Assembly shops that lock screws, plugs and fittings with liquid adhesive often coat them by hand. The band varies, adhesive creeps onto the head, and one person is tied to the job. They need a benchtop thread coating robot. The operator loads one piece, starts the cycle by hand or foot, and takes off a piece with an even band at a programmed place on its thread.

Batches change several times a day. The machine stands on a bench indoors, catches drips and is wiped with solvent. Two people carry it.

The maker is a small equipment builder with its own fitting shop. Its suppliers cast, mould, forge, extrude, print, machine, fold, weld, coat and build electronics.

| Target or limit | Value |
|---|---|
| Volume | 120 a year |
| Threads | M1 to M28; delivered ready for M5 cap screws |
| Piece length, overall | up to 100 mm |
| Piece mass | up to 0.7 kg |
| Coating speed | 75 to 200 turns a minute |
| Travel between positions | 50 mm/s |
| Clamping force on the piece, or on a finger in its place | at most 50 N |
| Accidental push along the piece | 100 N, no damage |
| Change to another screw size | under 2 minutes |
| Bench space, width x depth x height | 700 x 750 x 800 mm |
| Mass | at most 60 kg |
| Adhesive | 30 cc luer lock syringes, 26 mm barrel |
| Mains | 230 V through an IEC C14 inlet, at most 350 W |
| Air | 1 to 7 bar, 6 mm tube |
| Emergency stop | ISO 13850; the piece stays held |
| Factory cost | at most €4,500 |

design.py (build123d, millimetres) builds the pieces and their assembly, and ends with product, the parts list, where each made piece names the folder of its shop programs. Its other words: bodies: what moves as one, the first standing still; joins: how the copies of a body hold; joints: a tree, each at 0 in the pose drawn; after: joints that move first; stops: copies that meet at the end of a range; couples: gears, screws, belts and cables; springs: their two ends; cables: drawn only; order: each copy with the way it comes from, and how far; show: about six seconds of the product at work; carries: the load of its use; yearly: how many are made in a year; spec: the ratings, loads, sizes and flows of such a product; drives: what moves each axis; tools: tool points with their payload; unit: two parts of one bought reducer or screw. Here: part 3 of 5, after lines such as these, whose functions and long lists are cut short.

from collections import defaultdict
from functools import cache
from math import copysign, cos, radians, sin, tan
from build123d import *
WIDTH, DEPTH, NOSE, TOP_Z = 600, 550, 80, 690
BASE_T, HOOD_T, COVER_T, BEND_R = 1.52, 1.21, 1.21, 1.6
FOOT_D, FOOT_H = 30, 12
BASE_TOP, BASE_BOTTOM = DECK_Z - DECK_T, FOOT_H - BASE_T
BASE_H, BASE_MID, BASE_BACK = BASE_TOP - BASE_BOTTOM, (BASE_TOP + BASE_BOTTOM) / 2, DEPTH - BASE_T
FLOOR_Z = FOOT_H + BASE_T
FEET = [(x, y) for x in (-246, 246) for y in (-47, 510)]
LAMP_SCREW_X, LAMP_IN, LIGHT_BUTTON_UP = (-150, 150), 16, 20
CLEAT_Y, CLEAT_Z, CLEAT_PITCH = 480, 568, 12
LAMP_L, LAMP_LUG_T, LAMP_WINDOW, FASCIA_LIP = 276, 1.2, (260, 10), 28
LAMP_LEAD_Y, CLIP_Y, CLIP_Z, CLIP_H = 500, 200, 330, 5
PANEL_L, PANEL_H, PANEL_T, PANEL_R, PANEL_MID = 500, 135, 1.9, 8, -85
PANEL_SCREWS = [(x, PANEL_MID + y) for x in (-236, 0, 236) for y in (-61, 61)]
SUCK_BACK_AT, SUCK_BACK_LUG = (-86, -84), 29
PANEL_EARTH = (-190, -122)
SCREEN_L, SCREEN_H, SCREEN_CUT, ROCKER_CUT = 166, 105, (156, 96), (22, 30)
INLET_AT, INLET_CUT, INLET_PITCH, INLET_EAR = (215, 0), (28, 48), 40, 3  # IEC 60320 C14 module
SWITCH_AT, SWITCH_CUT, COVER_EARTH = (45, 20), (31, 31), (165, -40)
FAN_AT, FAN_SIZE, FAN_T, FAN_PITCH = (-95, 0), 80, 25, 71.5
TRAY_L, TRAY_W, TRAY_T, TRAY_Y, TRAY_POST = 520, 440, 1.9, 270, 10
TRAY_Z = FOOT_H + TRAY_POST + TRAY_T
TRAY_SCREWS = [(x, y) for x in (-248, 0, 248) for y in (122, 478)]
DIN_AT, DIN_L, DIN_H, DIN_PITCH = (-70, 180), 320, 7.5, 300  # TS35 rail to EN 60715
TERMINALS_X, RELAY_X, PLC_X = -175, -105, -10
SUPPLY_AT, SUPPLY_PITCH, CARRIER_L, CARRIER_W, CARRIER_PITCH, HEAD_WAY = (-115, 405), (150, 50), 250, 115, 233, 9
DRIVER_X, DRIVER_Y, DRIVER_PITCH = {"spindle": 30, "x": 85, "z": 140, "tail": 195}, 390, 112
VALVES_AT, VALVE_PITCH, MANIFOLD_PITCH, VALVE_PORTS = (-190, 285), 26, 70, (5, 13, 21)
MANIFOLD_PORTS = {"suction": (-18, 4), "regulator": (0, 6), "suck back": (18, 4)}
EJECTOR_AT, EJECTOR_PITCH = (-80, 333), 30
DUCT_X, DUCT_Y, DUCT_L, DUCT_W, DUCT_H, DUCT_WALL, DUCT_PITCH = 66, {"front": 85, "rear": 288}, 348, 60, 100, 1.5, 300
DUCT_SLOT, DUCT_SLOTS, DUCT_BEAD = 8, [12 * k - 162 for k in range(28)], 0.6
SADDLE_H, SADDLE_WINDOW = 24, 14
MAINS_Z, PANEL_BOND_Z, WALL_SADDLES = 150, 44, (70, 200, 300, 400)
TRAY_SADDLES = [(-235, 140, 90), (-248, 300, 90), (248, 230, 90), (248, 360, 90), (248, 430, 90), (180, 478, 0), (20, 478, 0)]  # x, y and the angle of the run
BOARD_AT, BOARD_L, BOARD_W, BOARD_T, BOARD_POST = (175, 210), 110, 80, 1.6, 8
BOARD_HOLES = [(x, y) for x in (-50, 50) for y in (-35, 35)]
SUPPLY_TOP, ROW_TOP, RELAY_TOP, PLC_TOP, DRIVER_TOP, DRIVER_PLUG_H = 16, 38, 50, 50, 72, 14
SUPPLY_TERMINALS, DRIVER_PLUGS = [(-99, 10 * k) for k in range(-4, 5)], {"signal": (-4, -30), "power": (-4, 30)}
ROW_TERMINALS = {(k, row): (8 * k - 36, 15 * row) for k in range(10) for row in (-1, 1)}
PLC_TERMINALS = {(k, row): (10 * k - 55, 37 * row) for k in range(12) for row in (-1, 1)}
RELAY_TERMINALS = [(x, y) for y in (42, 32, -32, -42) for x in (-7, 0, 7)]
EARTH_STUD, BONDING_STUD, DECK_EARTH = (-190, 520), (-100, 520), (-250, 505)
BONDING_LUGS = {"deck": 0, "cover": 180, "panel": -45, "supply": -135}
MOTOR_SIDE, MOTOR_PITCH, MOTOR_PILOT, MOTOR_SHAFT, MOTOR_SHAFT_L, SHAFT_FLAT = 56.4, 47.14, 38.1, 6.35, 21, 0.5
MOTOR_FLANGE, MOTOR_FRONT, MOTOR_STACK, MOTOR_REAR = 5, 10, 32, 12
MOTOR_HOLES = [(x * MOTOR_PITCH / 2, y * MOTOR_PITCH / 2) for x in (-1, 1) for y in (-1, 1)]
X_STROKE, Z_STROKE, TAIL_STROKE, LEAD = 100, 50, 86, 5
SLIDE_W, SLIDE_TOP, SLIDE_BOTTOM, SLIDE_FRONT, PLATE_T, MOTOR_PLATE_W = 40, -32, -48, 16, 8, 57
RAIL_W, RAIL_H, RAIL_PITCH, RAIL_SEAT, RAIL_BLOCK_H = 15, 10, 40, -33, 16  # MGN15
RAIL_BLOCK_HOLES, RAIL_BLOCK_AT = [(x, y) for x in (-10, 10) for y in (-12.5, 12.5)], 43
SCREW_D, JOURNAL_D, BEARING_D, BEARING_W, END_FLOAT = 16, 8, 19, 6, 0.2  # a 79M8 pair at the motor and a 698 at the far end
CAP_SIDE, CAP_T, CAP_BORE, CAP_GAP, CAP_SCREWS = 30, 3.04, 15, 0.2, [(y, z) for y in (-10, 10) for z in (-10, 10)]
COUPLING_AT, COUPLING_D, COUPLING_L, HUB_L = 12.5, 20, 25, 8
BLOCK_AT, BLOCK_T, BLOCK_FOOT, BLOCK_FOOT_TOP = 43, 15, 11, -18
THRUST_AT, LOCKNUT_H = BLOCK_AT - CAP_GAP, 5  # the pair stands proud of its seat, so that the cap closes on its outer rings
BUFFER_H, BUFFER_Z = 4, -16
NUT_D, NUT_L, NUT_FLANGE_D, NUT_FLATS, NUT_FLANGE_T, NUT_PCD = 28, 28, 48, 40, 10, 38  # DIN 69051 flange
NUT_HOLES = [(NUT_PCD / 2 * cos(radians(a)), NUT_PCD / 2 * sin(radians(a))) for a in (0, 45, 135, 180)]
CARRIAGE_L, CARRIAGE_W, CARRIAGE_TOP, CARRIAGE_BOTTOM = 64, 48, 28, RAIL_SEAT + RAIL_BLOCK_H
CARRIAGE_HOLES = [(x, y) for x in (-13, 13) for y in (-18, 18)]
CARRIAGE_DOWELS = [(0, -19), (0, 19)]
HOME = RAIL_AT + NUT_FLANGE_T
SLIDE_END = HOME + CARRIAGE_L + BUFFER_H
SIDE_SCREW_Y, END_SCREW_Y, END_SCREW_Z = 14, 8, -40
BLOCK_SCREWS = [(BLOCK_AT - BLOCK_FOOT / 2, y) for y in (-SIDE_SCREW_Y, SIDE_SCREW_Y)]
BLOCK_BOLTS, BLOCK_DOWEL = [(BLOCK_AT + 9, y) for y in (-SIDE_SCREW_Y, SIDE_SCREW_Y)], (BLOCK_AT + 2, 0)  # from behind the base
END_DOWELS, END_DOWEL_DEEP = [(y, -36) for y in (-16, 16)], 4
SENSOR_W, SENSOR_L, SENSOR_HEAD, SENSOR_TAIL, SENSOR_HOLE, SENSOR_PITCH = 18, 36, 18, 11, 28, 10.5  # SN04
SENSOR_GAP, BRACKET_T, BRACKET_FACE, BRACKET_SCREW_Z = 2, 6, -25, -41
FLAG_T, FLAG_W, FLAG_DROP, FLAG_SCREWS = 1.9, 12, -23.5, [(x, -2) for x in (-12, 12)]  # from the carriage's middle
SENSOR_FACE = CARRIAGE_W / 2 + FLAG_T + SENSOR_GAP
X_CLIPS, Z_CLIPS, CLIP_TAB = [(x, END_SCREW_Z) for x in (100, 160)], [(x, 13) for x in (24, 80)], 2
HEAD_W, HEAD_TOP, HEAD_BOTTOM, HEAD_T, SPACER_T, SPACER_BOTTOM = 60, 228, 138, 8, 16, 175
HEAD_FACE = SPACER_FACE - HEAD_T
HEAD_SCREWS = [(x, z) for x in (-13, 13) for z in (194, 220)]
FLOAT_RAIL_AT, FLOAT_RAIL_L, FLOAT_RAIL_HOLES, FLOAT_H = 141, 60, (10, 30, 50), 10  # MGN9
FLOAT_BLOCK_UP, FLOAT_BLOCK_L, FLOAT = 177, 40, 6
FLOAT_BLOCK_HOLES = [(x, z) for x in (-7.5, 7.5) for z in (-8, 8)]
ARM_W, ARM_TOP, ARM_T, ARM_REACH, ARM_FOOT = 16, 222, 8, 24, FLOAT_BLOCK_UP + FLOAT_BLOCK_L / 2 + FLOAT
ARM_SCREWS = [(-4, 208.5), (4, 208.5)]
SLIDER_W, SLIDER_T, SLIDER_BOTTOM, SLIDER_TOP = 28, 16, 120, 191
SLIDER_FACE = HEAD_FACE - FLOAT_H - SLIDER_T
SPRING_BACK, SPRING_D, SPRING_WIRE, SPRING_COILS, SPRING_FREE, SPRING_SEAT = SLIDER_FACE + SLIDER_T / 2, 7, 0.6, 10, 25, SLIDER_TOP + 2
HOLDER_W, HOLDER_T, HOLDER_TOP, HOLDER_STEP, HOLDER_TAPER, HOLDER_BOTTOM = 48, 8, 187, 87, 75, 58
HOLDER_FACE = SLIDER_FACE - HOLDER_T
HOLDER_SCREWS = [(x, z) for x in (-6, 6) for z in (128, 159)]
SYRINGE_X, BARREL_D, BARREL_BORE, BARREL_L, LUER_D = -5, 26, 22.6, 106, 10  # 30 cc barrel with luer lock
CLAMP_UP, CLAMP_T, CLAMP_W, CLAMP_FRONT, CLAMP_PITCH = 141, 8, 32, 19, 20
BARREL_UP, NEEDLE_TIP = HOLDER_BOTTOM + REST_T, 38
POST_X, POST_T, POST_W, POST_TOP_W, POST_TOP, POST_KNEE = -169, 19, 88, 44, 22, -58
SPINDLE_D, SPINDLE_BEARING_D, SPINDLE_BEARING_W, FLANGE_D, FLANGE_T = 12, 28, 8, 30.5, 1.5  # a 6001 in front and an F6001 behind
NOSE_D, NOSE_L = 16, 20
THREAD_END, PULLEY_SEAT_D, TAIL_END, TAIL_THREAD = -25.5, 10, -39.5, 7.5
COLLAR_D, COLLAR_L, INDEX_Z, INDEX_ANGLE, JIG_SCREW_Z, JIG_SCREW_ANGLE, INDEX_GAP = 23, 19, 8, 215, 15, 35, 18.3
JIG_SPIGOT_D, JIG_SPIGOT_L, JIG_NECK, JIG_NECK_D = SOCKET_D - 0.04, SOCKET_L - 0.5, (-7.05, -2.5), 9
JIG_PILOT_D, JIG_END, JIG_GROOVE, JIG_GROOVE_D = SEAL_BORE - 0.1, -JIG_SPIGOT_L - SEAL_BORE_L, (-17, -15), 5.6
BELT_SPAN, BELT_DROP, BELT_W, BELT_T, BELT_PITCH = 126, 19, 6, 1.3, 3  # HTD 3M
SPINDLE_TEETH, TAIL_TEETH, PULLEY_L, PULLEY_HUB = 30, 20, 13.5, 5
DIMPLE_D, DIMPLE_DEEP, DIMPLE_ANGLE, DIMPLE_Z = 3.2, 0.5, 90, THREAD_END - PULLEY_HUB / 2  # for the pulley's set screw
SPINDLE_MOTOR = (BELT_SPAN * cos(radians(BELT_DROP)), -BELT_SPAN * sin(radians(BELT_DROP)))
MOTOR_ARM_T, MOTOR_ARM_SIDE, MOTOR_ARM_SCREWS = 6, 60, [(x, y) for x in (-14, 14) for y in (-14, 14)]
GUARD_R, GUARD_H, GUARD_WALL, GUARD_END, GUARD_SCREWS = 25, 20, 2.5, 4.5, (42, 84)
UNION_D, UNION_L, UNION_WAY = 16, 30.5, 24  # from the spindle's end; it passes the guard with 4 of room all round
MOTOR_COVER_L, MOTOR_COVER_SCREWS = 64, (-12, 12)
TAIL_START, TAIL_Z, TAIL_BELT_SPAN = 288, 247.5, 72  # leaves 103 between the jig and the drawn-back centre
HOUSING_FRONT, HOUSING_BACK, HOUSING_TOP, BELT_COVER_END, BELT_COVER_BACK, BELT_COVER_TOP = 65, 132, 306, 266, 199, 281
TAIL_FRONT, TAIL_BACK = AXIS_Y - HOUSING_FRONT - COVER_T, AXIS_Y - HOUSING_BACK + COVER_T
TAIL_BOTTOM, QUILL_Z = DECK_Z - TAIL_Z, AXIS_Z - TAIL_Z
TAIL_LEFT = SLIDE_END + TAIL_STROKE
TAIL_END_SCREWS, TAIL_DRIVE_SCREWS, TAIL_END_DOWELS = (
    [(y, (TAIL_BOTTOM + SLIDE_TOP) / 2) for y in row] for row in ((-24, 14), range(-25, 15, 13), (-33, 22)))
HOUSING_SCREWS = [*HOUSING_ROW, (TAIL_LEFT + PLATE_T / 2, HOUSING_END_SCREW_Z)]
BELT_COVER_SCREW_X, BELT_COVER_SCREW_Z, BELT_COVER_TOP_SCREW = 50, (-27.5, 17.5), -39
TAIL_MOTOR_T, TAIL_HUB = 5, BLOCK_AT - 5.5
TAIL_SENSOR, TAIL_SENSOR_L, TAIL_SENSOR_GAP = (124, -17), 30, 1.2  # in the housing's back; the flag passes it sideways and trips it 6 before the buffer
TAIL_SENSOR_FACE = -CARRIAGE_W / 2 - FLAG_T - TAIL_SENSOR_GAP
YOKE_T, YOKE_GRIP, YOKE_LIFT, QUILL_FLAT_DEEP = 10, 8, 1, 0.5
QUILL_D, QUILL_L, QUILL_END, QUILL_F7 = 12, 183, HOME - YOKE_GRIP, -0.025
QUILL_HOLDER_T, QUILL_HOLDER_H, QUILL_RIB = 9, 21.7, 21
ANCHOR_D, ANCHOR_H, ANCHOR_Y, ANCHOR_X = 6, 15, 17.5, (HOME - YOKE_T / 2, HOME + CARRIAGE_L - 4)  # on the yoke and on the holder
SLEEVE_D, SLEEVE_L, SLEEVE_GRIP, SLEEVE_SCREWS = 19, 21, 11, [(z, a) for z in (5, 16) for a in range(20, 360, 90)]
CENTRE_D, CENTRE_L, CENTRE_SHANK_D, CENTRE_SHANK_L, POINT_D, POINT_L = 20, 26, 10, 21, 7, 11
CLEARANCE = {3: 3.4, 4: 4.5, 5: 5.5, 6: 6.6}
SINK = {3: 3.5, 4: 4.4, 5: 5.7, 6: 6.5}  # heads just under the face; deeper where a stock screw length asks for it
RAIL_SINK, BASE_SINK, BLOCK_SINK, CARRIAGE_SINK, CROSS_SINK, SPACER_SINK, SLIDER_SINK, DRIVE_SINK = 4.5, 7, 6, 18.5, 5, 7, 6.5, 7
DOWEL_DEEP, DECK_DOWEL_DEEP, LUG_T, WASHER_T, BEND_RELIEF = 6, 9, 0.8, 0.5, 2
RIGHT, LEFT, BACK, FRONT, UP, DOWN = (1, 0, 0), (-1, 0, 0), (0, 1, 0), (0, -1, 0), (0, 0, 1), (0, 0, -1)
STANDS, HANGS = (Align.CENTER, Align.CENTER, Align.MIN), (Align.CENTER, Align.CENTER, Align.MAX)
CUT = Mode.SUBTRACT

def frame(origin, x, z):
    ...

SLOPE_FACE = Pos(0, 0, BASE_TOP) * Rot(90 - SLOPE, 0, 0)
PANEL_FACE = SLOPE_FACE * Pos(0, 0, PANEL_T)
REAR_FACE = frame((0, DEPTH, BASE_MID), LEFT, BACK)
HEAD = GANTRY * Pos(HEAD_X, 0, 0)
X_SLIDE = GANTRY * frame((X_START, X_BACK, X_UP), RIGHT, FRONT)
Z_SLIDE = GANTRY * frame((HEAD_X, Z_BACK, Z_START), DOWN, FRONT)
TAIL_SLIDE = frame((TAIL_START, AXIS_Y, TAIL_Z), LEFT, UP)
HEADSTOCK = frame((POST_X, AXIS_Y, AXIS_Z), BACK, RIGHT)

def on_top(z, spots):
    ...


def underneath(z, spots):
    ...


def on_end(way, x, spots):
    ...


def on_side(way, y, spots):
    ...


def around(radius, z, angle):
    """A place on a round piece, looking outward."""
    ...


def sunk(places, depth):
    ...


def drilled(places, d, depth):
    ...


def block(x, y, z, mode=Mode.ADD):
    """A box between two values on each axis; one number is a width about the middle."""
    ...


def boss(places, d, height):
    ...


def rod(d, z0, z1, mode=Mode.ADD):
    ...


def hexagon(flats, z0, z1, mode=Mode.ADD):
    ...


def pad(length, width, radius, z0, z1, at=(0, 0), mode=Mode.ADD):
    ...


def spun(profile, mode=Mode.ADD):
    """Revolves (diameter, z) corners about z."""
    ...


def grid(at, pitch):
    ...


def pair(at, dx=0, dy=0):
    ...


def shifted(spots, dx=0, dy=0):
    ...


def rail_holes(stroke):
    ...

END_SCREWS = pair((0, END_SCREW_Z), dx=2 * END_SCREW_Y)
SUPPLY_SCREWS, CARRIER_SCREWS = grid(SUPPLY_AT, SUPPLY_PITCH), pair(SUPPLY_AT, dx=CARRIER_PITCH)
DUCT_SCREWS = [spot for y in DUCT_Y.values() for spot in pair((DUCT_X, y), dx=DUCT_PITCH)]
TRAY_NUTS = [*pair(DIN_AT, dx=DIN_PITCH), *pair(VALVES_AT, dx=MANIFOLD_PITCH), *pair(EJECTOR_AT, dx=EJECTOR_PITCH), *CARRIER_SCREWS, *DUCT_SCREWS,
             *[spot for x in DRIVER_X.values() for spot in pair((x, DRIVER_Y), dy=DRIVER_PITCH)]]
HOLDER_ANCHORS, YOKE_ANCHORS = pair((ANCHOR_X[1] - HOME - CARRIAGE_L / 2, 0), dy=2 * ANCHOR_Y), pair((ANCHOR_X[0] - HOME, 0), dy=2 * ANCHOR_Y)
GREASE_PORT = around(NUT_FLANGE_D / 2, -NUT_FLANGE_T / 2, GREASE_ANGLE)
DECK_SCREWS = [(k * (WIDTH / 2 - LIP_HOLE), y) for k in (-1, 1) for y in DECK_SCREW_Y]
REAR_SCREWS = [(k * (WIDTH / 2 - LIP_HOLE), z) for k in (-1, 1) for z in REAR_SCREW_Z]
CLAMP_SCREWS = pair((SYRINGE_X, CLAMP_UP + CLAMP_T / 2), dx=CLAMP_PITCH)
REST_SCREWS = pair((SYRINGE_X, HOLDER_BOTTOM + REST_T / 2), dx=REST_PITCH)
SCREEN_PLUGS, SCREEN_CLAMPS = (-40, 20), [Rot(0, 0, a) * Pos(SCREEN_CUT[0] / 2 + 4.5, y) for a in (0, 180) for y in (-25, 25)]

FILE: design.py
@cache
def make_manifold():
    with BuildPart() as manifold:
        block(MANIFOLD_PITCH + 12, 36, (0, 6))
        block(2 * VALVE_PITCH + 4, 36, (0, 20))
        drilled(on_top(6, pair((0, 0), dx=MANIFOLD_PITCH)), CLEARANCE[4], 6)
        boss(on_side(BACK, 18, [(0, 12)]), 12, 10)
        drilled(on_side(BACK, 28, [(0, 12)]), 6.1, 10)
        for x, tube in MANIFOLD_PORTS.values():
            boss(on_side(FRONT, -18, [(x, 10)]), tube + 5, 8)
            drilled(on_side(FRONT, -26, [(x, 10)]), tube + 0.1, 8)
    return manifold.part


@cache
def make_solenoid_valve():
    with BuildPart() as valve:
        block(22, 34, (0, 26))
        pad(22, 28, 3, 26, 56)
        block(14, 12, (56, 64))
        boss(on_side(FRONT, -17, [(0, z) for z in VALVE_PORTS]), 7.5, 9)
        drilled(on_side(FRONT, -26, [(0, z) for z in VALVE_PORTS]), 4.1, 9)
    return valve.part


@cache
def make_ejector():
    with BuildPart() as ejector:
        block(56, 20, (0, 16))
        drilled(on_top(16, pair((0, 0), dx=EJECTOR_PITCH)), CLEARANCE[4], 16)
        boss(on_end(RIGHT, 28, [(0, 8)]), 13, 22)
        ports = on_top(16, [(x, 0) for x in (-24, 0, 24)])
        boss(ports, 8, 8)
        drilled([p * Pos(0, 0, 8) for p in ports], 4.1, 8)
    return ejector.part


@cache
def make_vacuum_switch():
    wide = SWITCH_CUT[0] - 0.4
    with BuildPart() as switch:
        pad(36, 36, 2, 0, 5)
        block(wide, wide, (-28, 0))
        with BuildSketch(Plane.YZ):
            Polygon((-wide / 2, -8), (wide / 2, -8), (wide / 2 + 0.7, -BASE_T), (-wide / 2 - 0.7, -BASE_T), align=None)
        extrude(amount=5, both=True)
        block(26, (0, 12), (4.5, 5), CUT)
        boss(on_top(5, [(x, -9) for x in (-9, 0, 9)]), 6, 1)
        boss(underneath(-28, [(0, 6)]), 9, 8)
        drilled(underneath(-36, [(0, 6)]), 4.1, 8)
    return switch.part


@cache
def make_air_inlet():
    with BuildPart() as inlet:
        rod(14, -22, 0)
        hexagon(17, 0, 5)
        rod(12, 5, 9)
        rod(6.1, -22, 9, CUT)
    return inlet.part


@cache
def make_regulator():
    with BuildPart() as regulator:
        pad(40, 40, 5, -48, -PANEL_T)
        rod(30, -PANEL_T, 8)
        spun([(0, 8), (28, 8), (26, 30), (23, 32), (0, 32)])
        drilled([Rot(0, 0, 30 * k) * Pos(14, 0, 32) for k in range(12)], 3, 20)
        ports = underneath(-48, [(-12, 0), (0, 12), (12, 0)])
        boss(ports, 10, 8)
        for port, d in zip(ports, (6.1, 4.1, 4.1)):
            drilled([port * Pos(0, 0, 8)], d, 8)
    return regulator.part


@cache
def make_regulator_nut():
    with BuildPart() as nut:
        spun([(30, 0), (42, 0), (42, 2), (38, 2), (38, 6), (30, 6)])
        drilled([Rot(0, 0, 45 * k) * Pos(19.5, 0, 6) for k in range(8)], 4, 4)
    return nut.part


@cache
def make_gauge_case():
    with BuildPart() as case:
        spun([(0, 4.5), (1.5, 4.5), (1.5, 2), (41, 2), (41, 7), (45, 7), (48, 4), (48, 0), (42, 0), (42, -22), (10, -22), (10, -34), (4.1, -34), (4.1, -26), (0, -26)])
    return case.part


@cache
def make_gauge_dial():
    with BuildPart() as dial:
        rod(41, 2, 3)
        rod(2, 2, 3, CUT)
        for k in range(21):
            with Locations(Rot(0, 0, 225 - 13.5 * k)):
                block((15 if k % 2 == 0 else 17, 19), 0.6, (2.7, 3), CUT)
    return dial.part


@cache
def make_gauge_pointer():
    with BuildPart() as pointer:
        with BuildSketch(Plane.XY.offset(3.6)):
            Polygon((-7, -1.3), (16, -0.3), (16, 0.3), (-7, 1.3), align=None)
        extrude(amount=0.5)
        rod(4.5, 3.3, 4.5)
        rod(1.5, 3.3, 4.5, CUT)
    return pointer.part


@cache
def make_gauge_lens():
    with BuildPart() as lens:
        rod(41, 5.5, 6.5)
    return lens.part


@cache
def make_suck_back_valve():
    with BuildPart() as valve:
        block(20, (-10, SUCK_BACK_LUG + 8), (-22, -PANEL_T))
        spun([(0, -PANEL_T), (12, -PANEL_T), (12, 6), (5, 6), (5, 11), (11, 11), (11, 19), (9, 20), (0, 20)])
        drilled(on_top(-PANEL_T, [(0, SUCK_BACK_LUG)]), 5, 9)
        ports = underneath(-22, [(0, 0), (0, 18)])
        boss(ports, 10, 8)
        drilled([p * Pos(0, 0, 8) for p in ports], 4.1, 8)
    return valve.part


# ---------------------------------------------------------------- bought electrical parts


@cache
def make_screen_case():
    with BuildPart() as case:
        pad(SCREEN_L, SCREEN_H, 3, 0, 6)
        chamfer(case.edges().group_by(Axis.Z)[-1], 2)
        pad(SCREEN_CUT[0] - 1, SCREEN_CUT[1] - 1, 3, -34, 0)
        block(122, 73, (3, 6), CUT)
        drilled(on_top(6, [(68, y) for y in (-13, 0, 13)]), 3.5, 0.8)
        for x in SCREEN_PLUGS:
            block((x - 12, x + 12), 10, (-40, -34))
        with Locations(*SCREEN_CLAMPS):
            block((-8, 0), 12, (-16, -13), CUT)
    return case.part


@cache
def make_screen_frame():
    with BuildPart() as surround:
        block(122, 73, (3, 5))
        block(112, 64, (3, 5), CUT)
    return surround.part


@cache
def make_screen_glass():
    with BuildPart() as glass:
        block(112, 64, (3, 4))
    return glass.part


@cache
def make_screen_clamp():
    with BuildPart() as clamp:
        block((-5, 4.5), 12, (-16, -8))
        block((-8, -5), 12, (-16, -13))
        rod(4, -16, -8, CUT)
    return clamp.part


@cache
def make_rocker_case():
    wide, high = ROCKER_CUT[0] - 0.2, ROCKER_CUT[1] - 0.2
    with BuildPart() as case:
        pad(25, 33, 1.5, 0, 2.5)
        block(wide, high, (-20, 0))
        with BuildSketch(Plane.YZ):
            Polygon((-high / 2, -8), (high / 2, -8), (high / 2 + 0.6, -PANEL_T), (-high / 2 - 0.6, -PANEL_T), align=None)
        extrude(amount=5, both=True)
        for x, y in grid((0, 0), (11, 12)):
            block((x - 3.15, x + 3.15), (y - 0.4, y + 0.4), (-29, -20))
    return case.part


@cache
def make_rocker():
    with BuildPart() as rocker:
        with BuildSketch(Plane.YZ):
            Polygon((-13, 2.5), (13, 2.5), (13, 3.5), (0, 4), (-11.5, 8), align=None)
        extrude(amount=9.5, both=True)
    return rocker.part


@cache
def make_stop_button():
    with BuildPart() as button:
        spun([(0, -14), (22, -14), (22, 0.8), (28, 0.8), (28, 8), (18, 8), (18, 13), (33, 13), (33, 20), (28, 23), (14, 24), (0, 24)])
    return button.part


@cache
def make_stop_contacts():
    with BuildPart() as contacts:
        rod(30, -15, -PANEL_T)
        block(30, 34, (-42, -15))
        rod(22, -15, -PANEL_T, CUT)
        drilled(underneath(-42, grid((0, 0), (16, 22))), 5, 2)
    return contacts.part


@cache
def make_run_button():
    with BuildPart() as button:
        spun([(0, -24), (16, -24), (16, 0), (20, 0), (20, 1), (16, 2.5), (13.4, 2.5), (13.4, 1.5), (12.6, 1.5), (12.6, 4.5), (0, 4.5)])
    return button.part


@cache
def make_light_button():
    with BuildPart() as button:
        rod(16, -22, 0)
        pad(19, 19, 1, 0, 4)
        pad(15, 15, 1, 2, 4, mode=CUT)
        pad(13, 13, 1, 2, 5.5)
    return button.part


@cache
def make_pedal_socket():
    with BuildPart() as socket:
        spun([(0, -14), (16, -14), (16, 0), (19, 0), (19, 2), (15, 2), (15, 8), (12.5, 8), (12.5, -4), (0, -4)])
        boss(on_top(-4, pair((0, 0), dx=6)), 2, 9)
        block(2, (5, 6.5), (-4, 8))
    return socket.part


@cache
def make_mains_inlet():
    wide, high = INLET_CUT[0] - 0.4, INLET_CUT[1] - 0.4
    with BuildPart() as inlet:
        pad(wide, high, 1.5, -52, 2)
        pad(INLET_PITCH + 10, 14, 4, -BASE_T - INLET_EAR, -BASE_T)
        drilled(on_top(-BASE_T, pair((0, 0), dx=INLET_PITCH)), CLEARANCE[3], INLET_EAR)
        pad(24, 17, 2, -14, 2, at=(0, 10), mode=CUT)
        for x, y in ((-7, 8), (7, 8), (0, 12)):
            block((x - 1, x + 1), (y - 2, y + 2), (-14, -1))
        pad(22, 12, 1, 2, 3.5, at=(0, -13))
    return inlet.part


@cache
def make_fan():
    with BuildPart() as fan:
        pad(FAN_SIZE, FAN_SIZE, 4, -FAN_T, 0)
        rod(FAN_SIZE - 4, -FAN_T, 0, CUT)
        block(FAN_SIZE - 2, 4, (-3, 0))
        block(4, FAN_SIZE - 2, (-3, 0))
        rod(32, -23, 0)
        with Locations(*[Rot(0, 0, 360 / 7 * k) * Pos(24, 0, -14) * Rot(40, 0, 0) for k in range(7)]):
            Box(23, 18, 1.2)
        drilled(on_top(0, grid((0, 0), (FAN_PITCH, FAN_PITCH))), CLEARANCE[4], FAN_T)
    return fan.part


@cache
def make_lamp():
    """It lies face down on the fascia's flange, with its lens in the window."""
    with BuildPart() as lamp:
        block(LAMP_L, (0, 8), 14)
        block(LAMP_WINDOW[0] - 4, (-1, 0), LAMP_WINDOW[1] - 1)
        block(LAMP_L + 40, (0, LAMP_LUG_T), 14)
        drilled(on_side(FRONT, 0, [(x, 0) for x in LAMP_SCREW_X]), CLEARANCE[3], LAMP_LUG_T)
    return lamp.part


@cache
def make_duct():
    side, bead = DUCT_W / 2, DUCT_H - 3
    with BuildPart() as duct:
        block(DUCT_L, DUCT_W, (0, DUCT_H))
        block(DUCT_L, DUCT_W + 2 * DUCT_BEAD, (bead, DUCT_H))
        block(DUCT_L, 2 * (side - DUCT_WALL), (DUCT_WALL, DUCT_H), CUT)
        with Locations(*[(x, 0, 12) for x in DUCT_SLOTS]):
            Box(DUCT_SLOT, 2 * DUCT_W, DUCT_H, align=STANDS, mode=CUT)
        drilled(on_top(DUCT_WALL, pair((0, 0), dx=DUCT_PITCH)), CLEARANCE[4], DUCT_WALL)
    return duct.part


@cache
def make_duct_lid():
    wide, bead = DUCT_W + 2 * DUCT_BEAD, DUCT_H - 3
    with BuildPart() as lid:
        block(DUCT_L, wide + 2.4, (bead - 1.5, DUCT_H + 1.2))
        block(DUCT_L, wide, (bead, DUCT_H), CUT)
        block(DUCT_L, DUCT_W, (0, bead), CUT)
    return lid.part


@cache
def make_wire_saddle():
    half = SADDLE_WINDOW / 2
    with BuildPart() as saddle:
        pad(19, 19, 2, 0, 2)
        block(5, 4, (2, SADDLE_H))
        block(5, SADDLE_WINDOW + 3, (SADDLE_H - half - 1.5, SADDLE_H + half + 1.5))
        block(5, SADDLE_WINDOW, (SADDLE_H - half, SADDLE_H + half), CUT)
    return saddle.part


@cache
def make_cleat():
    with BuildPart() as cleat:
        pad(10, CLEAT_PITCH + 8, 2, 0, CLIP_H + 3.5)
        drilled(underneath(0, pair((0, 0), dy=CLEAT_PITCH)), 3, 7)
        drilled(on_end(RIGHT, 5, [(0, CLIP_H)]), 4.2, 10)
    return cleat.part


@cache
def make_cable_clip():
    with BuildPart() as clip:
        pad(19, 19, 2, 0, 2)
        block(8, 9, (2, CLIP_H + 3.5))
        drilled(on_end(RIGHT, 4, [(0, CLIP_H)]), 4.2, 8)
    return clip.part


@cache
def make_power_supply():
    with BuildPart() as supply:
        block(215, 115, (0, 30))
        block((-107.5, -90), 115, (SUPPLY_TOP, 30), CUT)
        drilled(on_top(SUPPLY_TOP, SUPPLY_TERMINALS), 6, 2)
        drilled(on_top(30, [(50, 0)]), 56, 1.5)
        drilled(underneath(0, grid((0, 0), SUPPLY_PITCH)), 4, 6)
    return supply.part


@cache
def make_driver():
    with BuildPart() as driver:
        block(34, DRIVER_PITCH + 10, (0, 3))
        block(34, 98, (3, DRIVER_TOP))
        for k in range(8):
            block((9, 17), 98, (9 + 8 * k, 13 + 8 * k), CUT)
        drilled(on_top(3, pair((0, 0), dy=DRIVER_PITCH)), CLEARANCE[4], 3)
    return driver.part


@cache
def make_driver_plug():
    with BuildPart() as plug:
        block(12, 30, (0, DRIVER_PLUG_H))
        drilled(on_top(DRIVER_PLUG_H, [(0, 5 * k - 12.5) for k in range(6)]), 3, 1.5)
    return plug.part


@cache
def make_din_rail():
    with BuildPart() as rail:
        block(DIN_L, 27, (0, DIN_H))
        block(DIN_L, 35, (DIN_H - 1, DIN_H))
        block(DIN_L, 25, (1, DIN_H), CUT)
        drilled(on_top(1, pair((0, 0), dx=DIN_PITCH)), CLEARANCE[4], 1)
    return rail.part

def din_clip(length):
    block(length, 42, (-3, 0))
    block(length, 35, (-1, 0), CUT)
    block(length, 33.6, (-3, 0), CUT)


@cache
def make_terminals():
    with BuildPart() as row:
        din_clip(80)
        block(80, 48, (0, ROW_TOP))
        drilled(on_top(ROW_TOP, ROW_TERMINALS.values()), 5, 2)
    return row.part


@cache
def make_relay():
    with BuildPart() as relay:
        din_clip(22.5)
        block(22.5, 96, (0, RELAY_TOP))
        pad(22.5, 50, 1, RELAY_TOP, 90)
        drilled(on_top(RELAY_TOP, RELAY_TERMINALS), 5, 2)
    return relay.part


@cache
def make_plc():
    with BuildPart() as plc:
        din_clip(130)
        block(130, 90, (0, PLC_TOP))
        pad(130, 56, 2, PLC_TOP, 70)
        drilled(on_top(PLC_TOP, PLC_TERMINALS.values()), 5, 2)
    return plc.part


# ---------------------------------------------------------------- where each copy stands, and when it goes in

PLACES, BODIES, JOINS = defaultdict(list), defaultdict(list, frame=[]), []
ALONG_X = frame((0, 0, 0), UP, RIGHT)  # lays a round part along a slide, its flat away from the base
FLIP = Rot(180, 0, 0)


def point(place, x=0, y=0, z=0):
    return [round(v, 3) for v in (place * Pos(x, y, z)).position]


def heading(place, way=UP):
    return [round(v, 5) for v in (place * Pos(*way)).position - place.position]


def fit(name, body, place):
    PLACES[name].append(place)
    BODIES[body].append(f"{name}-{len(PLACES[name])}")
    return BODIES[body][-1]


def step(copies, place, way=UP, travel=40):
    return {"put": copies, "from": heading(place, way), "travel": travel}


def put(name, body, place, way=UP, travel=40):
    """One copy, which comes in along that way of its own."""
    return step([fit(name, body, place)], place, way, travel)


def several(name, body, base, places, way=UP, travel=40):
    return step([fit(name, body, base * p) for p in places], base * places[0], way, travel)


def screws(kind, size, body, base, places):
    return several(f"{kind} screw {size}", body, base, places, UP, int(size.split("x")[1]) + 4)


def group(name, steps, place, way=UP, travel=100):
    return [{"group": name, "steps": steps}, step([f"@{name}"], place, way, travel)]


def by_path(done, *moves):
    """The same step, by straight moves from its place outward."""
    return {"put": done["put"], "path": [list(move) for move in moves]}


def toward(place, way, length):
    return [length * v for v in heading(place, way)]


def joined(done, to, how):
    JOINS.extend([copy, to, how] for copy in done["put"] if "inner" not in copy)
    return done


def last(name):
    return f"{name}-{len(PLACES[name])}"


def dowels(size, body, base, places, depth, into):
    return joined(several(f"Dowel {size}", body, base, sunk(places, depth), UP, depth + 4), last(into), "press")


def bearing(kind, fixed, turning, place, way, housing=None):
    done = step([fit(f"{kind} bearing outer", fixed, place), fit(f"{kind} bearing inner", turning, place)], place, way, 20)
    return joined(done, housing, "press") if housing else done


MOTORS = {}


def motor(axis, fixed, turning, place, turn=0):
    """Its case is turned so that the plug looks to a free side."""
    case = place * Rot(0, 0, turn)
    copies = [fit(f"Motor {part}", fixed, case) for part in ("front cap", "stator", "rear cap", "plug")] + [fit("Motor rotor", turning, place)]
    MOTORS[axis] = {"place": case, "by": [copies[1], copies[-1]]}
    return [step(copies, place, DOWN), screws("Cap", "M4x10", fixed, place, underneath(-MOTOR_FLANGE, MOTOR_HOLES))]


def belt_drive(name, belt_at, wheels, way):
    """Two flanged pulleys go on their shafts together, with the belt round them; then their set screws go in."""
    steps = [put(pulley, body, place) for pulley, body, place, _, _ in wheels]
    steps.append({"put": [fit(name, "frame", belt_at)], "in_place": "wound"})  # an endless belt, looped over both pulleys
    return [*group(name.lower(), steps, way, UP, 40),
            *[screws("Set", f"M3x{length}", body, place, [around(tip + length, PULLEY_HUB / 2, 0)]) for _, body, place, tip, length in wheels]]


def square_sensor(body, place):
    return [put("Square sensor", body, place), screws("Cap", "M3x16", body, place, on_top(SENSOR_TAIL, pair((0, SENSOR_HOLE), dx=SENSOR_PITCH)))]


SLIDES = {}
P_CLIPS = {"x": [X_SLIDE * frame((x, SLIDE_W / 2, z), DOWN, BACK) for x, z in X_CLIPS], "z": [Z_SLIDE * frame((x, y, SLIDE_BOTTOM), BACK, DOWN) for x, y in Z_CLIPS]}


def ball_screw_drive(axis, slide, fixed, stroke, pose, support, support_screws, end_plate, end_screws, sideways=0):
    """Rail, screw, carriage and both bearing plates, which the three linear axes share. A support that butts on the base's end goes sideways onto its dowels."""
    moving, turning, title = f"{axis} carriage", f"{axis} screw", axis.title()
    spin, carriage, far = slide * ALONG_X, slide * Pos(HOME + pose, 0, 0), slide * Pos(SLIDE_END + stroke, 0, 0)
    steps = [put(f"{title} rail", fixed, slide * Pos(0, 0, RAIL_SEAT)),
             screws("Cap", "M3x10", fixed, slide, on_top(RAIL_SEAT + RAIL_H - RAIL_SINK, rail_holes(stroke))),
             put("Rail block", moving, carriage * Pos(RAIL_BLOCK_AT, 0, RAIL_SEAT), RIGHT, stroke - pose + 60)]
    screw, nut = fit(f"{title} ball screw", turning, spin), fit("Ball nut", moving, carriage * ALONG_X)
    thrust = [put(support, fixed, slide),
              *[bearing("Thrust", fixed, turning, spin * Pos(0, 0, THRUST_AT + z), DOWN) for z in (BEARING_W, 0)],
              joined(put("Buffer", fixed, slide * on_end(LEFT, BLOCK_AT + BLOCK_T, [(0, BUFFER_Z)])[0], DOWN), last(support), "glue")]
    near_buffer = last("Buffer")
    built, lowered = group(f"{axis} screw set", [
        step([screw, nut], slide),
        put("Grease plug", moving, carriage * ALONG_X * GREASE_PORT * Pos(0, 0, 1), UP, 10),
        put("Carriage", moving, carriage, RIGHT, stroke - pose + 100),
        screws("Button", "M5x20", moving, carriage, on_end(LEFT, -NUT_FLANGE_T, NUT_HOLES)),
        dowels("3x10", moving, carriage, on_top(CARRIAGE_TOP, shifted(CARRIAGE_DOWELS, CARRIAGE_L / 2)), DOWEL_DEEP, "Carriage"),
        *group(f"{axis} thrust bearings", thrust, slide, LEFT, 50),
        put("Locknut M8", turning, spin * Pos(0, 0, THRUST_AT) * FLIP)], slide)
    steps += [built, by_path(lowered, toward(slide, LEFT, sideways), toward(slide, UP, 100)) if sideways else lowered,
              screws("Cap", "M3x30", moving, carriage, on_top(CARRIAGE_TOP - CARRIAGE_SINK, shifted(RAIL_BLOCK_HOLES, RAIL_BLOCK_AT))),
              screws("Cap", "M4x16", fixed, slide, support_screws),
              put("Bearing cap", fixed, spin * Pos(0, 0, THRUST_AT) * FLIP),
              screws("Button", "M3x10", fixed, slide, on_end(LEFT, THRUST_AT - CAP_T, CAP_SCREWS)),
              bearing("End", fixed, turning, far * ALONG_X, UP)]  # its outer ring floats in the plate
    steps += group(f"{axis} end", [
        put(end_plate, fixed, far),
        joined(put("Buffer", fixed, far * on_end(RIGHT, 0, [(0, BUFFER_Z)])[0], DOWN), last(end_plate), "glue")], slide, RIGHT, 30)
    steps.append(screws("Cap", "M4x12", fixed, far, on_end(RIGHT, PLATE_T - SINK[4], end_screws)))
    JOINS.append([last("End bearing inner"), screw, "press"])
    SLIDES[axis] = {"slide": slide, "on": fixed, "range": [-pose, stroke - pose], "screw": screw, "nut": nut, "top": carriage * Pos(CARRIAGE_L / 2, 0, CARRIAGE_TOP),
                    "stops": [[nut, near_buffer], [last("Carriage"), last("Buffer")]]}
    return steps


def end_dowels(body, slide, base, start, end, spots):
    return [dowels("3x8", body, slide, on_end(way, x, spots), END_DOWEL_DEEP, base) for way, x in ((LEFT, start), (RIGHT, end))]


def slide_unit(axis, slide, fixed, stroke, pose, mounts, sensor_at, side):
    turning, hub = f"{axis} screw", slide * ALONG_X * Pos(0, 0, COUPLING_AT)
    far_hub, bracket = hub * Pos(0, 0, COUPLING_L) * FLIP, slide * Pos(sensor_at, 0, 0) * Rot(0, 0, 0 if side > 0 else 180)
    side_face = slide * Pos(HOME + pose + CARRIAGE_L / 2, 0, 0) * Rot(0, 0, 0 if side > 0 else 180)
    grub = [around(MOTOR_SHAFT / 2 - SHAFT_FLAT + 6, HUB_L / 2, 0)]
    base = f"{axis.title()} base"
    steps = [*group(base.lower(), [put(base, fixed, slide),
                                   *end_dowels(fixed, slide, base, PLATE_T, SLIDE_END + stroke, END_DOWELS),
                                   dowels("3x10", fixed, slide, on_top(RAIL_SEAT, [BLOCK_DOWEL]), DOWEL_DEEP, base)], slide),
             screws("Cap", "M4x16", fixed, slide, on_top(SLIDE_TOP - BASE_SINK, [(x, y) for x in mounts for y in (-SIDE_SCREW_Y, SIDE_SCREW_Y)])),
             *ball_screw_drive(axis, slide, fixed, stroke, pose, "Bearing block", on_top(BLOCK_FOOT_TOP - BLOCK_SINK, BLOCK_SCREWS), "End plate", END_SCREWS),
             screws("Cap", "M4x20", fixed, slide, underneath(SLIDE_BOTTOM + SINK[4], BLOCK_BOLTS)),
             step([fit("Coupling hub", turning, hub), fit("Coupling spider", turning, hub), fit("Coupling hub", turning, far_hub)], slide, LEFT),
             screws("Set", "M3x6", turning, far_hub, grub),
             put("Motor plate", fixed, slide, LEFT),
             screws("Cap", "M4x12", fixed, slide, on_end(LEFT, SINK[4], END_SCREWS)),
             *motor(axis, fixed, turning, slide * ALONG_X),
             screws("Set", "M3x6", turning, hub, grub),
             put("Flag", f"{axis} carriage", side_face * frame((0, (CARRIAGE_W + FLAG_T) / 2, 0), RIGHT, FRONT), DOWN, 10),
             screws("Button", "M3x6", f"{axis} carriage", side_face, on_side(BACK, CARRIAGE_W / 2 + FLAG_T, FLAG_SCREWS)),
             put("Sensor bracket", fixed, bracket, BACK),
             screws("Cap", "M3x12", fixed, bracket, on_side(BACK, SLIDE_W / 2 + BRACKET_T, pair((0, BRACKET_SCREW_Z), dx=SENSOR_PITCH))),
             *square_sensor(fixed, bracket * Pos(0, SENSOR_FACE, BRACKET_FACE)),
             several(f"{axis.title()} cable clip", fixed, Pos(), P_CLIPS[axis], UP, 10),
             screws("Button", "M3x6", fixed, Pos(), [clip * Pos(0, 0, CLIP_TAB) for clip in P_CLIPS[axis]])]
    SLIDES[axis]["sensor"] = PLACES["Square sensor"][-1]
    return steps


FLOOR_LUG, DECK_LUG, COVER_LUG = (face * Pos(0, 0, WASHER_T) for face in (Pos(*EARTH_STUD, FLOOR_Z), Pos(*DECK_EARTH, BASE_TOP) * FLIP, REAR_FACE * Pos(*COVER_EARTH, -BASE_T) * FLIP))
PANEL_LUG = PANEL_FACE * frame((*PANEL_EARTH, -PANEL_T - WASHER_T), BACK, DOWN)
BONDS = {name: Pos(*BONDING_STUD, FLOOR_Z + WASHER_T + k * LUG_T) * Rot(0, 0, angle) for k, (name, angle) in enumerate(BONDING_LUGS.items())}


def earth_point(*lugs):
    """The washer's teeth bite into bare metal; it is drawn plain."""
    return [put("Toothed washer", "frame", lugs[0] * Pos(0, 0, -WASHER_T)), *[put("Earth lug", "frame", lug) for lug in lugs]]


def earth_stud(*lugs):
    return [*earth_point(*lugs), put("Nut M4", "frame", lugs[-1] * Pos(0, 0, LUG_T))]


def base_steps():
    sides = [frame((k * WIDTH / 2, 0, BASE_MID), BACK, (k, 0, 0)) for k in (-1, 1)]
    steps = [put("Floor", "frame", Pos()),
             joined(several("Clinch nut M6", "frame", Pos(), on_top(FLOOR_Z, FEET)), "Floor-1", "press"),
             joined(several("Standoff M4", "frame", Pos(), on_top(FOOT_H, TRAY_SCREWS), DOWN, 11), "Floor-1", "press"),
             joined(several("Earth stud", "frame", Pos(), on_top(FOOT_H, [EARTH_STUD, BONDING_STUD]), DOWN, 13), "Floor-1", "press")]
    for k, side in zip((-1, 1), sides):
        steps += group(f"side {k}", [
            put("Base side", "frame", side),
            joined(several("Clinch nut M5", "frame", Pos(), underneath(BASE_TOP - BASE_T, [s for s in DECK_SCREWS if s[0] * k > 0]), UP, 10), last("Base side"), "press"),
            joined(several("Clinch nut M4", "frame", REAR_FACE, underneath(-2 * BASE_T, [s for s in REAR_SCREWS if s[0] * k < 0]), UP, 10), last("Base side"), "press")], side)
    steps.append(put("Apron", "frame", Pos(), FRONT, 120))
    steps += group("slope", [put("Slope plate", "frame", SLOPE_FACE),
                             joined(several("Clinch nut M4", "frame", SLOPE_FACE, underneath(-BASE_T, PANEL_SCREWS)), "Slope plate-1", "press")], Pos())
    # MIG seams, ground flush before coating
    JOINS.extend([a, b, "weld"] for a, b in (("Base side-1", "Floor-1"), ("Base side-2", "Floor-1"), ("Apron-1", "Floor-1"), ("Apron-1", "Base side-1"),
                                             ("Apron-1", "Base side-2"), ("Slope plate-1", "Apron-1")))
    return [*steps, several("Foot", "frame", Pos(), on_top(FOOT_H, FEET), DOWN, 12), *earth_stud(FLOOR_LUG), *earth_stud(*BONDS.values())]


TRAY = Pos(0, 0, TRAY_Z)
DIN_TOP = TRAY_Z + DIN_H
BOARD = Pos(*BOARD_AT, TRAY_Z - TRAY_T + BOARD_POST)
VALVES = [Pos(x, y, TRAY_Z + 20) for x, y in pair(VALVES_AT, dx=VALVE_PITCH)]
SUPPLY = TRAY * Pos(*SUPPLY_AT, TRAY_T)
DUCTS = {name: TRAY * Pos(DUCT_X, y) for name, y in DUCT_Y.items()}
WALL_RUN, TRAY_RUN, DECK_RUN = BASE_T - WIDTH / 2 + SADDLE_H, TRAY_Z + SADDLE_H, BASE_TOP - SADDLE_H  # where the saddles hold their cables


def saddles(places, on):
    return joined(several("Wire saddle", "frame", Pos(), places), on, "glue")


def equipment_steps():
    steps = [put("Equipment plate", "frame", TRAY),
             joined(several("Standoff M3", "frame", TRAY, on_top(-TRAY_T, shifted(BOARD_HOLES, *BOARD_AT)), DOWN), "Equipment plate-1", "press"),
             joined(several("Clinch nut M4", "frame", TRAY, underneath(-TRAY_T, TRAY_NUTS)), "Equipment plate-1", "press"),
             *group("supply", [put("Supply carrier", "frame", TRAY),
                               put("Power supply", "frame", SUPPLY),
                               screws("Button", "M4x6", "frame", TRAY, underneath(0, SUPPLY_SCREWS))], TRAY),
             screws("Button", "M4x8", "frame", TRAY, on_top(TRAY_T, CARRIER_SCREWS)),
             put("DIN rail", "frame", TRAY * Pos(*DIN_AT)),
             screws("Button", "M4x6", "frame", TRAY, on_top(1, pair(DIN_AT, dx=DIN_PITCH)))]
    for name, x in (("PLC", PLC_X), ("Stop relay", RELAY_X), ("Terminal row", TERMINALS_X)):
        steps.append(joined(put(name, "frame", Pos(x, DIN_AT[1], DIN_TOP), LEFT, DIN_L), "DIN rail-1", "clamp"))
    for x in DRIVER_X.values():
        driver = TRAY * Pos(x, DRIVER_Y)
        steps += [step([fit("Stepper driver", "frame", driver), *[fit("Driver plug", "frame", driver * Pos(*at, DRIVER_TOP)) for at in DRIVER_PLUGS.values()]], TRAY),
                  screws("Cap", "M4x8", "frame", driver, on_top(3, pair((0, 0), dy=DRIVER_PITCH)))]
    steps += [step([fit("Valve manifold", "frame", TRAY * Pos(*VALVES_AT)), *[fit("Solenoid valve", "frame", v) for v in VALVES]], TRAY),
              screws("Cap", "M4x10", "frame", TRAY, on_top(6, pair(VALVES_AT, dx=MANIFOLD_PITCH))),
              put("Ejector", "frame", TRAY * Pos(*EJECTOR_AT)),
              screws("Cap", "M4x20", "frame", TRAY, on_top(16, pair(EJECTOR_AT, dx=EJECTOR_PITCH))),
              put("Interface board", "frame", BOARD),
              screws("Button", "M3x6", "frame", BOARD, on_top(BOARD_T, BOARD_HOLES)),
              several("Wiring duct", "frame", Pos(), list(DUCTS.values())),
              screws("Button", "M4x6", "frame", TRAY, on_top(DUCT_WALL, DUCT_SCREWS)),
              saddles([TRAY * Pos(x, y) * Rot(0, 0, angle) for x, y, angle in TRAY_SADDLES], "Equipment plate-1")]
    wall = [frame((BASE_T - WIDTH / 2, y, z), BACK, RIGHT) for y in WALL_SADDLES for z in (MAINS_Z, PANEL_BOND_Z)]
    return [by_path(saddles(wall, "Base side-1"), (30, 0, 0), (0, 0, 200)),
            *group("equipment", steps, TRAY, UP, 200),
            screws("Button", "M4x8", "frame", TRAY, on_top(0, TRAY_SCREWS))]


def lid_steps():
    """Once the deck's leads are laid, the lids come in by the panel's window and the rear opening."""
    ways = {"front": [(-40, 0, 0), (0, -200, 0)], "rear": [(0, 300, 0)]}
    return [by_path(joined(put("Duct lid", "frame", DUCTS[name]), f"Wiring duct-{k}", "snap"), (0, 0, 8), *moves) for k, (name, moves) in enumerate(ways.items(), 1)]


UNION = HEADSTOCK * frame((0, 0, TAIL_END), FRONT, DOWN)
ELBOW = UNION * Pos(0, 0, UNION_L)
INDEX_SENSOR = HEADSTOCK * Pos(0, -INDEX_GAP, 0) * Rot(0, 0, 180)


def headstock_steps():
    arm, jig = HEADSTOCK * Pos(0, 0, -POST_T), HEADSTOCK * Pos(0, 0, NOSE_L)
    guard, drive = arm * Pos(0, 0, -MOTOR_ARM_T) * Rot(0, 0, -BELT_DROP), arm * frame((*SPINDLE_MOTOR, 0), BACK, DOWN)
    wheel, cover = HEADSTOCK * frame((0, 0, THREAD_END), BACK, DOWN), arm * Pos(*SPINDLE_MOTOR)
    belt = HEADSTOCK * Pos(0, 0, THREAD_END - (PULLEY_HUB + PULLEY_L) / 2) * Rot(0, 0, -BELT_DROP)
    JOINS.append(["Union body-1", "Union ring-1", "press"])
    return [put("Post", "frame", HEADSTOCK),
            bearing("Spindle", "frame", "spindle", arm, DOWN, "Post-1"),
            put("Wave washer", "frame", arm * Pos(0, 0, SPINDLE_BEARING_W), UP, 20),  # 5 high when free, 80 N as fitted; drawn as a plain ring of its fitted height
            *group("spindle shaft", [put("Spindle", "spindle", HEADSTOCK),
                                     {**bearing("Nose", "frame", "spindle", HEADSTOCK * FLIP, UP), "travel": 60},
                                     put("Bearing spacer", "spindle", arm * Pos(0, 0, SPINDLE_BEARING_W), DOWN, 60)], HEADSTOCK, UP, 70),
            put("Locknut M12", "spindle", arm * FLIP, UP, 50),
            put("Motor arm", "frame", arm, DOWN, 50),
            screws("Button", "M3x25", "frame", HEADSTOCK, on_top(0, MOTOR_ARM_SCREWS)),
            *motor("spindle", "frame", "spindle motor", drive, -90),
            *belt_drive("Spindle belt", belt, [("Spindle pulley", "spindle", wheel, PULLEY_SEAT_D / 2 - DIMPLE_DEEP - 0.25, 6),
                                               ("Spindle motor pulley", "spindle motor", drive * Pos(0, 0, -THREAD_END - POST_T), MOTOR_SHAFT / 2 - SHAFT_FLAT, 8)], drive),
            step([fit("Union stem", "spindle", UNION), fit("Union body", "frame", UNION)], UNION),
            *group("guard", [put("Belt guard", "frame", guard),  # its sponge ring keeps the union's body from turning, and lets it follow the spindle
                             joined(put("Union ring", "frame", guard * Pos(0, 0, -GUARD_H), DOWN, 10), "Belt guard-1", "glue")], guard, DOWN, 60),
            screws("Cap", "M4x25", "frame", guard, underneath(-GUARD_H, [(x, 0) for x in GUARD_SCREWS])),
            step([fit("Elbow stem", "frame", ELBOW), fit("Elbow body", "frame", ELBOW)], ELBOW),
            put("Motor cover", "frame", cover, BACK, 80),
            screws("Button", "M3x6", "frame", cover, on_end(RIGHT, MOTOR_ARM_SIDE / 2 + COVER_T, [(y, -MOTOR_ARM_T / 2) for y in MOTOR_COVER_SCREWS])),
            put("Collar", "spindle", HEADSTOCK),
            put("Target screw", "spindle", HEADSTOCK * around(NOSE_D / 2 + 5, INDEX_Z, INDEX_ANGLE), UP, 10),
            *square_sensor("frame", INDEX_SENSOR),
            *group("jig", [put("Jig", "spindle", jig), put("Jig seal", "spindle", jig * Pos(0, 0, sum(JIG_GROOVE) / 2), DOWN, 10)], jig, UP, 40),
            screws("Set", "M4x8", "spindle", HEADSTOCK, [around(JIG_NECK_D / 2 + 8, JIG_SCREW_Z, JIG_SCREW_ANGLE)])]


TAIL_SPIN = TAIL_SLIDE * ALONG_X
TAIL_HOME_SENSOR = TAIL_SLIDE * on_side(FRONT, TAIL_SENSOR_FACE, [TAIL_SENSOR])[0]
QUILL = TAIL_SLIDE * Pos(QUILL_END, 0, QUILL_Z) * ALONG_X
SLEEVE = QUILL * Pos(0, 0, QUILL_L - SLEEVE_GRIP)
CENTRE = SLEEVE * Pos(0, 0, SLEEVE_GRIP + CENTRE_SHANK_L)
QUILL_SPRINGS = [TAIL_SLIDE * Pos(ANCHOR_X[0] + ANCHOR_D / 2, y, CARRIAGE_TOP + QUILL_HOLDER_T + ANCHOR_H / 2) * ALONG_X for y in (-ANCHOR_Y, ANCHOR_Y)]


def tailstock_steps():
    moving = "tail carriage"
    drive = TAIL_SPIN * Pos(0, TAIL_BELT_SPAN, BLOCK_AT + TAIL_MOTOR_T) * FLIP
    grip, belt = MOTOR_SHAFT / 2 - SHAFT_FLAT, TAIL_SPIN * Pos(0, 0, TAIL_HUB - (PULLEY_HUB + PULLEY_L) / 2) * Rot(0, 0, 90)
    steps = [put("Tail base", "frame", TAIL_SLIDE),
             *end_dowels("frame", TAIL_SLIDE, "Tail base", BLOCK_AT + BLOCK_T, TAIL_LEFT, TAIL_END_DOWELS),
             *ball_screw_drive("tail", TAIL_SLIDE, "frame", TAIL_STROKE, 0, "Tail drive plate", on_end(LEFT, BLOCK_AT + DRIVE_SINK, TAIL_DRIVE_SCREWS),
                               "Tail front plate", TAIL_END_SCREWS, END_DOWEL_DEEP + 2)]
    top, yoke, middle = SLIDES["tail"]["top"], TAIL_SLIDE * Pos(HOME, 0, CARRIAGE_TOP), TAIL_SLIDE * Pos(HOME + CARRIAGE_L / 2, 0, 0)
    wall = TAIL_HOME_SENSOR * Pos(0, 0, TAIL_SENSOR_FACE - TAIL_BACK)
    return steps + [
        joined(put("Quill bush", "frame", TAIL_SLIDE * Pos(TAIL_LEFT, 0, QUILL_Z) * ALONG_X, DOWN, 12), "Tail front plate-1", "press"),
        *group("quill holder", [put("Quill holder", moving, top),
                                joined(put("Quill bush", moving, TAIL_SLIDE * Pos(HOME, 0, QUILL_Z) * ALONG_X, DOWN, 12), "Quill holder-1", "press")], top),
        screws("Cap", "M4x12", moving, top, on_top(QUILL_HOLDER_T - SINK[4], CARRIAGE_HOLES)),
        put("Quill yoke", "quill", yoke),
        put("Quill", "quill", QUILL, UP, QUILL_L),
        screws("Set", "M4x6", "quill", QUILL, [around(QUILL_D / 2 - QUILL_FLAT_DEEP + 6, YOKE_GRIP / 2, 0)]),
        several("Anchor post", moving, top, on_top(QUILL_HOLDER_T, HOLDER_ANCHORS), UP, 12),
        several("Anchor post", "quill", yoke, on_top(QUILL_HOLDER_T, YOKE_ANCHORS), UP, 12),
        several("Quill spring", moving, Pos(), QUILL_SPRINGS, RIGHT),
        put("Quill sleeve", "quill", SLEEVE),
        step([fit("Live centre", "quill", CENTRE), fit("Centre point", "centre point", CENTRE)], CENTRE),
        *[screws("Set", "M4x4", "quill", SLEEVE, [around((QUILL_D + QUILL_F7 if z < SLEEVE_GRIP else CENTRE_SHANK_D) / 2 + 4, z, a)]) for z, a in SLEEVE_SCREWS],
        put("Flag", moving, middle * frame((0, -(CARRIAGE_W + FLAG_T) / 2, 0), RIGHT, FRONT), UP, 10),
        screws("Button", "M3x6", moving, middle, on_side(FRONT, -CARRIAGE_W / 2 - FLAG_T, FLAG_SCREWS)),
        *motor("tail", "frame", "tail motor", drive, 90),
        *belt_drive("Tail belt", belt, [("Tail pulley", "tail screw", TAIL_SPIN * Pos(0, 0, TAIL_HUB) * FLIP, grip, 4),
                                        ("Tail pulley", "tail motor", drive * Pos(0, 0, BLOCK_AT + TAIL_MOTOR_T - TAIL_HUB), grip, 4)], drive),
        *group("tail back", [put("Tail back", "frame", TAIL_SLIDE),
                             put("Round sensor", "frame", TAIL_HOME_SENSOR),
                             put("Thin nut M8", "frame", wall * FLIP),
                             put("Thin nut M8", "frame", wall * Pos(0, 0, COVER_T))], TAIL_SLIDE, UP, 110),
        screws("Button", "M3x6", "frame", TAIL_SLIDE, on_side(FRONT, TAIL_BACK - COVER_T, HOUSING_SCREWS[1:])),
        put("Tail housing", "frame", TAIL_SLIDE, UP, 110),
        screws("Button", "M3x6", "frame", TAIL_SLIDE, on_side(BACK, TAIL_FRONT + COVER_T, HOUSING_SCREWS)),
        put("Tail belt cover", "frame", TAIL_SLIDE, LEFT),
        screws("Button", "M3x6", "frame", TAIL_SLIDE, on_side(BACK, TAIL_FRONT + COVER_T, [(BELT_COVER_SCREW_X, z) for z in BELT_COVER_SCREW_Z])),
        screws("Button", "M3x6", "frame", TAIL_SLIDE, on_top(BELT_COVER_TOP - TAIL_Z, [(BELT_COVER_SCREW_X, BELT_COVER_TOP_SCREW)]))]


SYRINGE = HEAD * Pos(SYRINGE_X, 0, BARREL_UP)
SPRING = HEAD * Pos(0, SPRING_BACK, 0)


def head_steps():
    top = SLIDES["z"]["top"]
    plate, slider, holder = (HEAD * frame((0, y, 0), RIGHT, FRONT) for y in (HEAD_FACE, SLIDER_FACE, HOLDER_FACE))
    rail, clamp = plate * frame((0, FLOAT_RAIL_AT, 0), BACK, UP), HEAD * Pos(SYRINGE_X, 0, CLAMP_UP)
    return [put("Head spacer", "z carriage", top),
            screws("Cap", "M4x16", "z carriage", top, on_top(SPACER_T - SPACER_SINK, CARRIAGE_HOLES)),
            put("Head plate", "z carriage", plate),
            screws("Cap", "M4x12", "z carriage", plate, on_top(-SINK[4], HEAD_SCREWS)),
            put("Float rail", "z carriage", rail),
            screws("Cap", "M3x8", "z carriage", rail, on_top(3, [(x, 0) for x in FLOAT_RAIL_HOLES])),
            put("Float block", "syringe", rail * Pos(FLOAT_BLOCK_UP - FLOAT_RAIL_AT, 0, 0), RIGHT, 50),
            put("Slider", "syringe", slider),
            screws("Cap", "M3x12", "syringe", slider, on_top(-SLIDER_SINK, shifted(FLOAT_BLOCK_HOLES, dy=FLOAT_BLOCK_UP))),
            put("Spring bracket", "z carriage", plate),
            screws("Cap", "M3x12", "z carriage", plate, on_top(BRACKET_T, ARM_SCREWS)),
            put("Thin nut M4", "syringe", SPRING * Pos(0, 0, SLIDER_TOP), FRONT),
            put("Float spring", "z carriage", SPRING * Pos(0, 0, SPRING_SEAT), FRONT),
            screws("Cap", "M4x40", "syringe", SPRING, [Pos(0, 0, ARM_TOP)]),
            *group("holder", [put("Holder", "syringe", holder),
                              put("Syringe clamp", "syringe", clamp, FRONT),
                              put("Syringe rest", "syringe", HEAD * Pos(SYRINGE_X, 0, HOLDER_BOTTOM), FRONT),
                              screws("Cap", "M3x10", "syringe", holder, underneath(SINK[3] - HOLDER_T, CLAMP_SCREWS + REST_SCREWS))], holder),
            screws("Button", "M4x16", "syringe", holder, on_top(0, HOLDER_SCREWS))]


def syringe_steps():
    parts = [fit(name, "syringe", SYRINGE * Pos(0, 0, z)) for name, z in (("Barrel", 0), ("Piston", 0), ("Air adapter", 0), ("Adapter seal", BARREL_L - 5), ("Hose coupler", BARREL_L + 18))]
    return [step(parts, SYRINGE, UP, 100),
            screws("Button", "M4x8", "syringe", HEAD, on_side(FRONT, -BARREL_D / 2 - 8, [(SYRINGE_X, CLAMP_UP + CLAMP_T / 2)])),
            joined(put("Needle", "syringe", SYRINGE, DOWN, 12), "Barrel-1", "press")]  # a luer taper, held by the hub's two lugs in the lock's thread
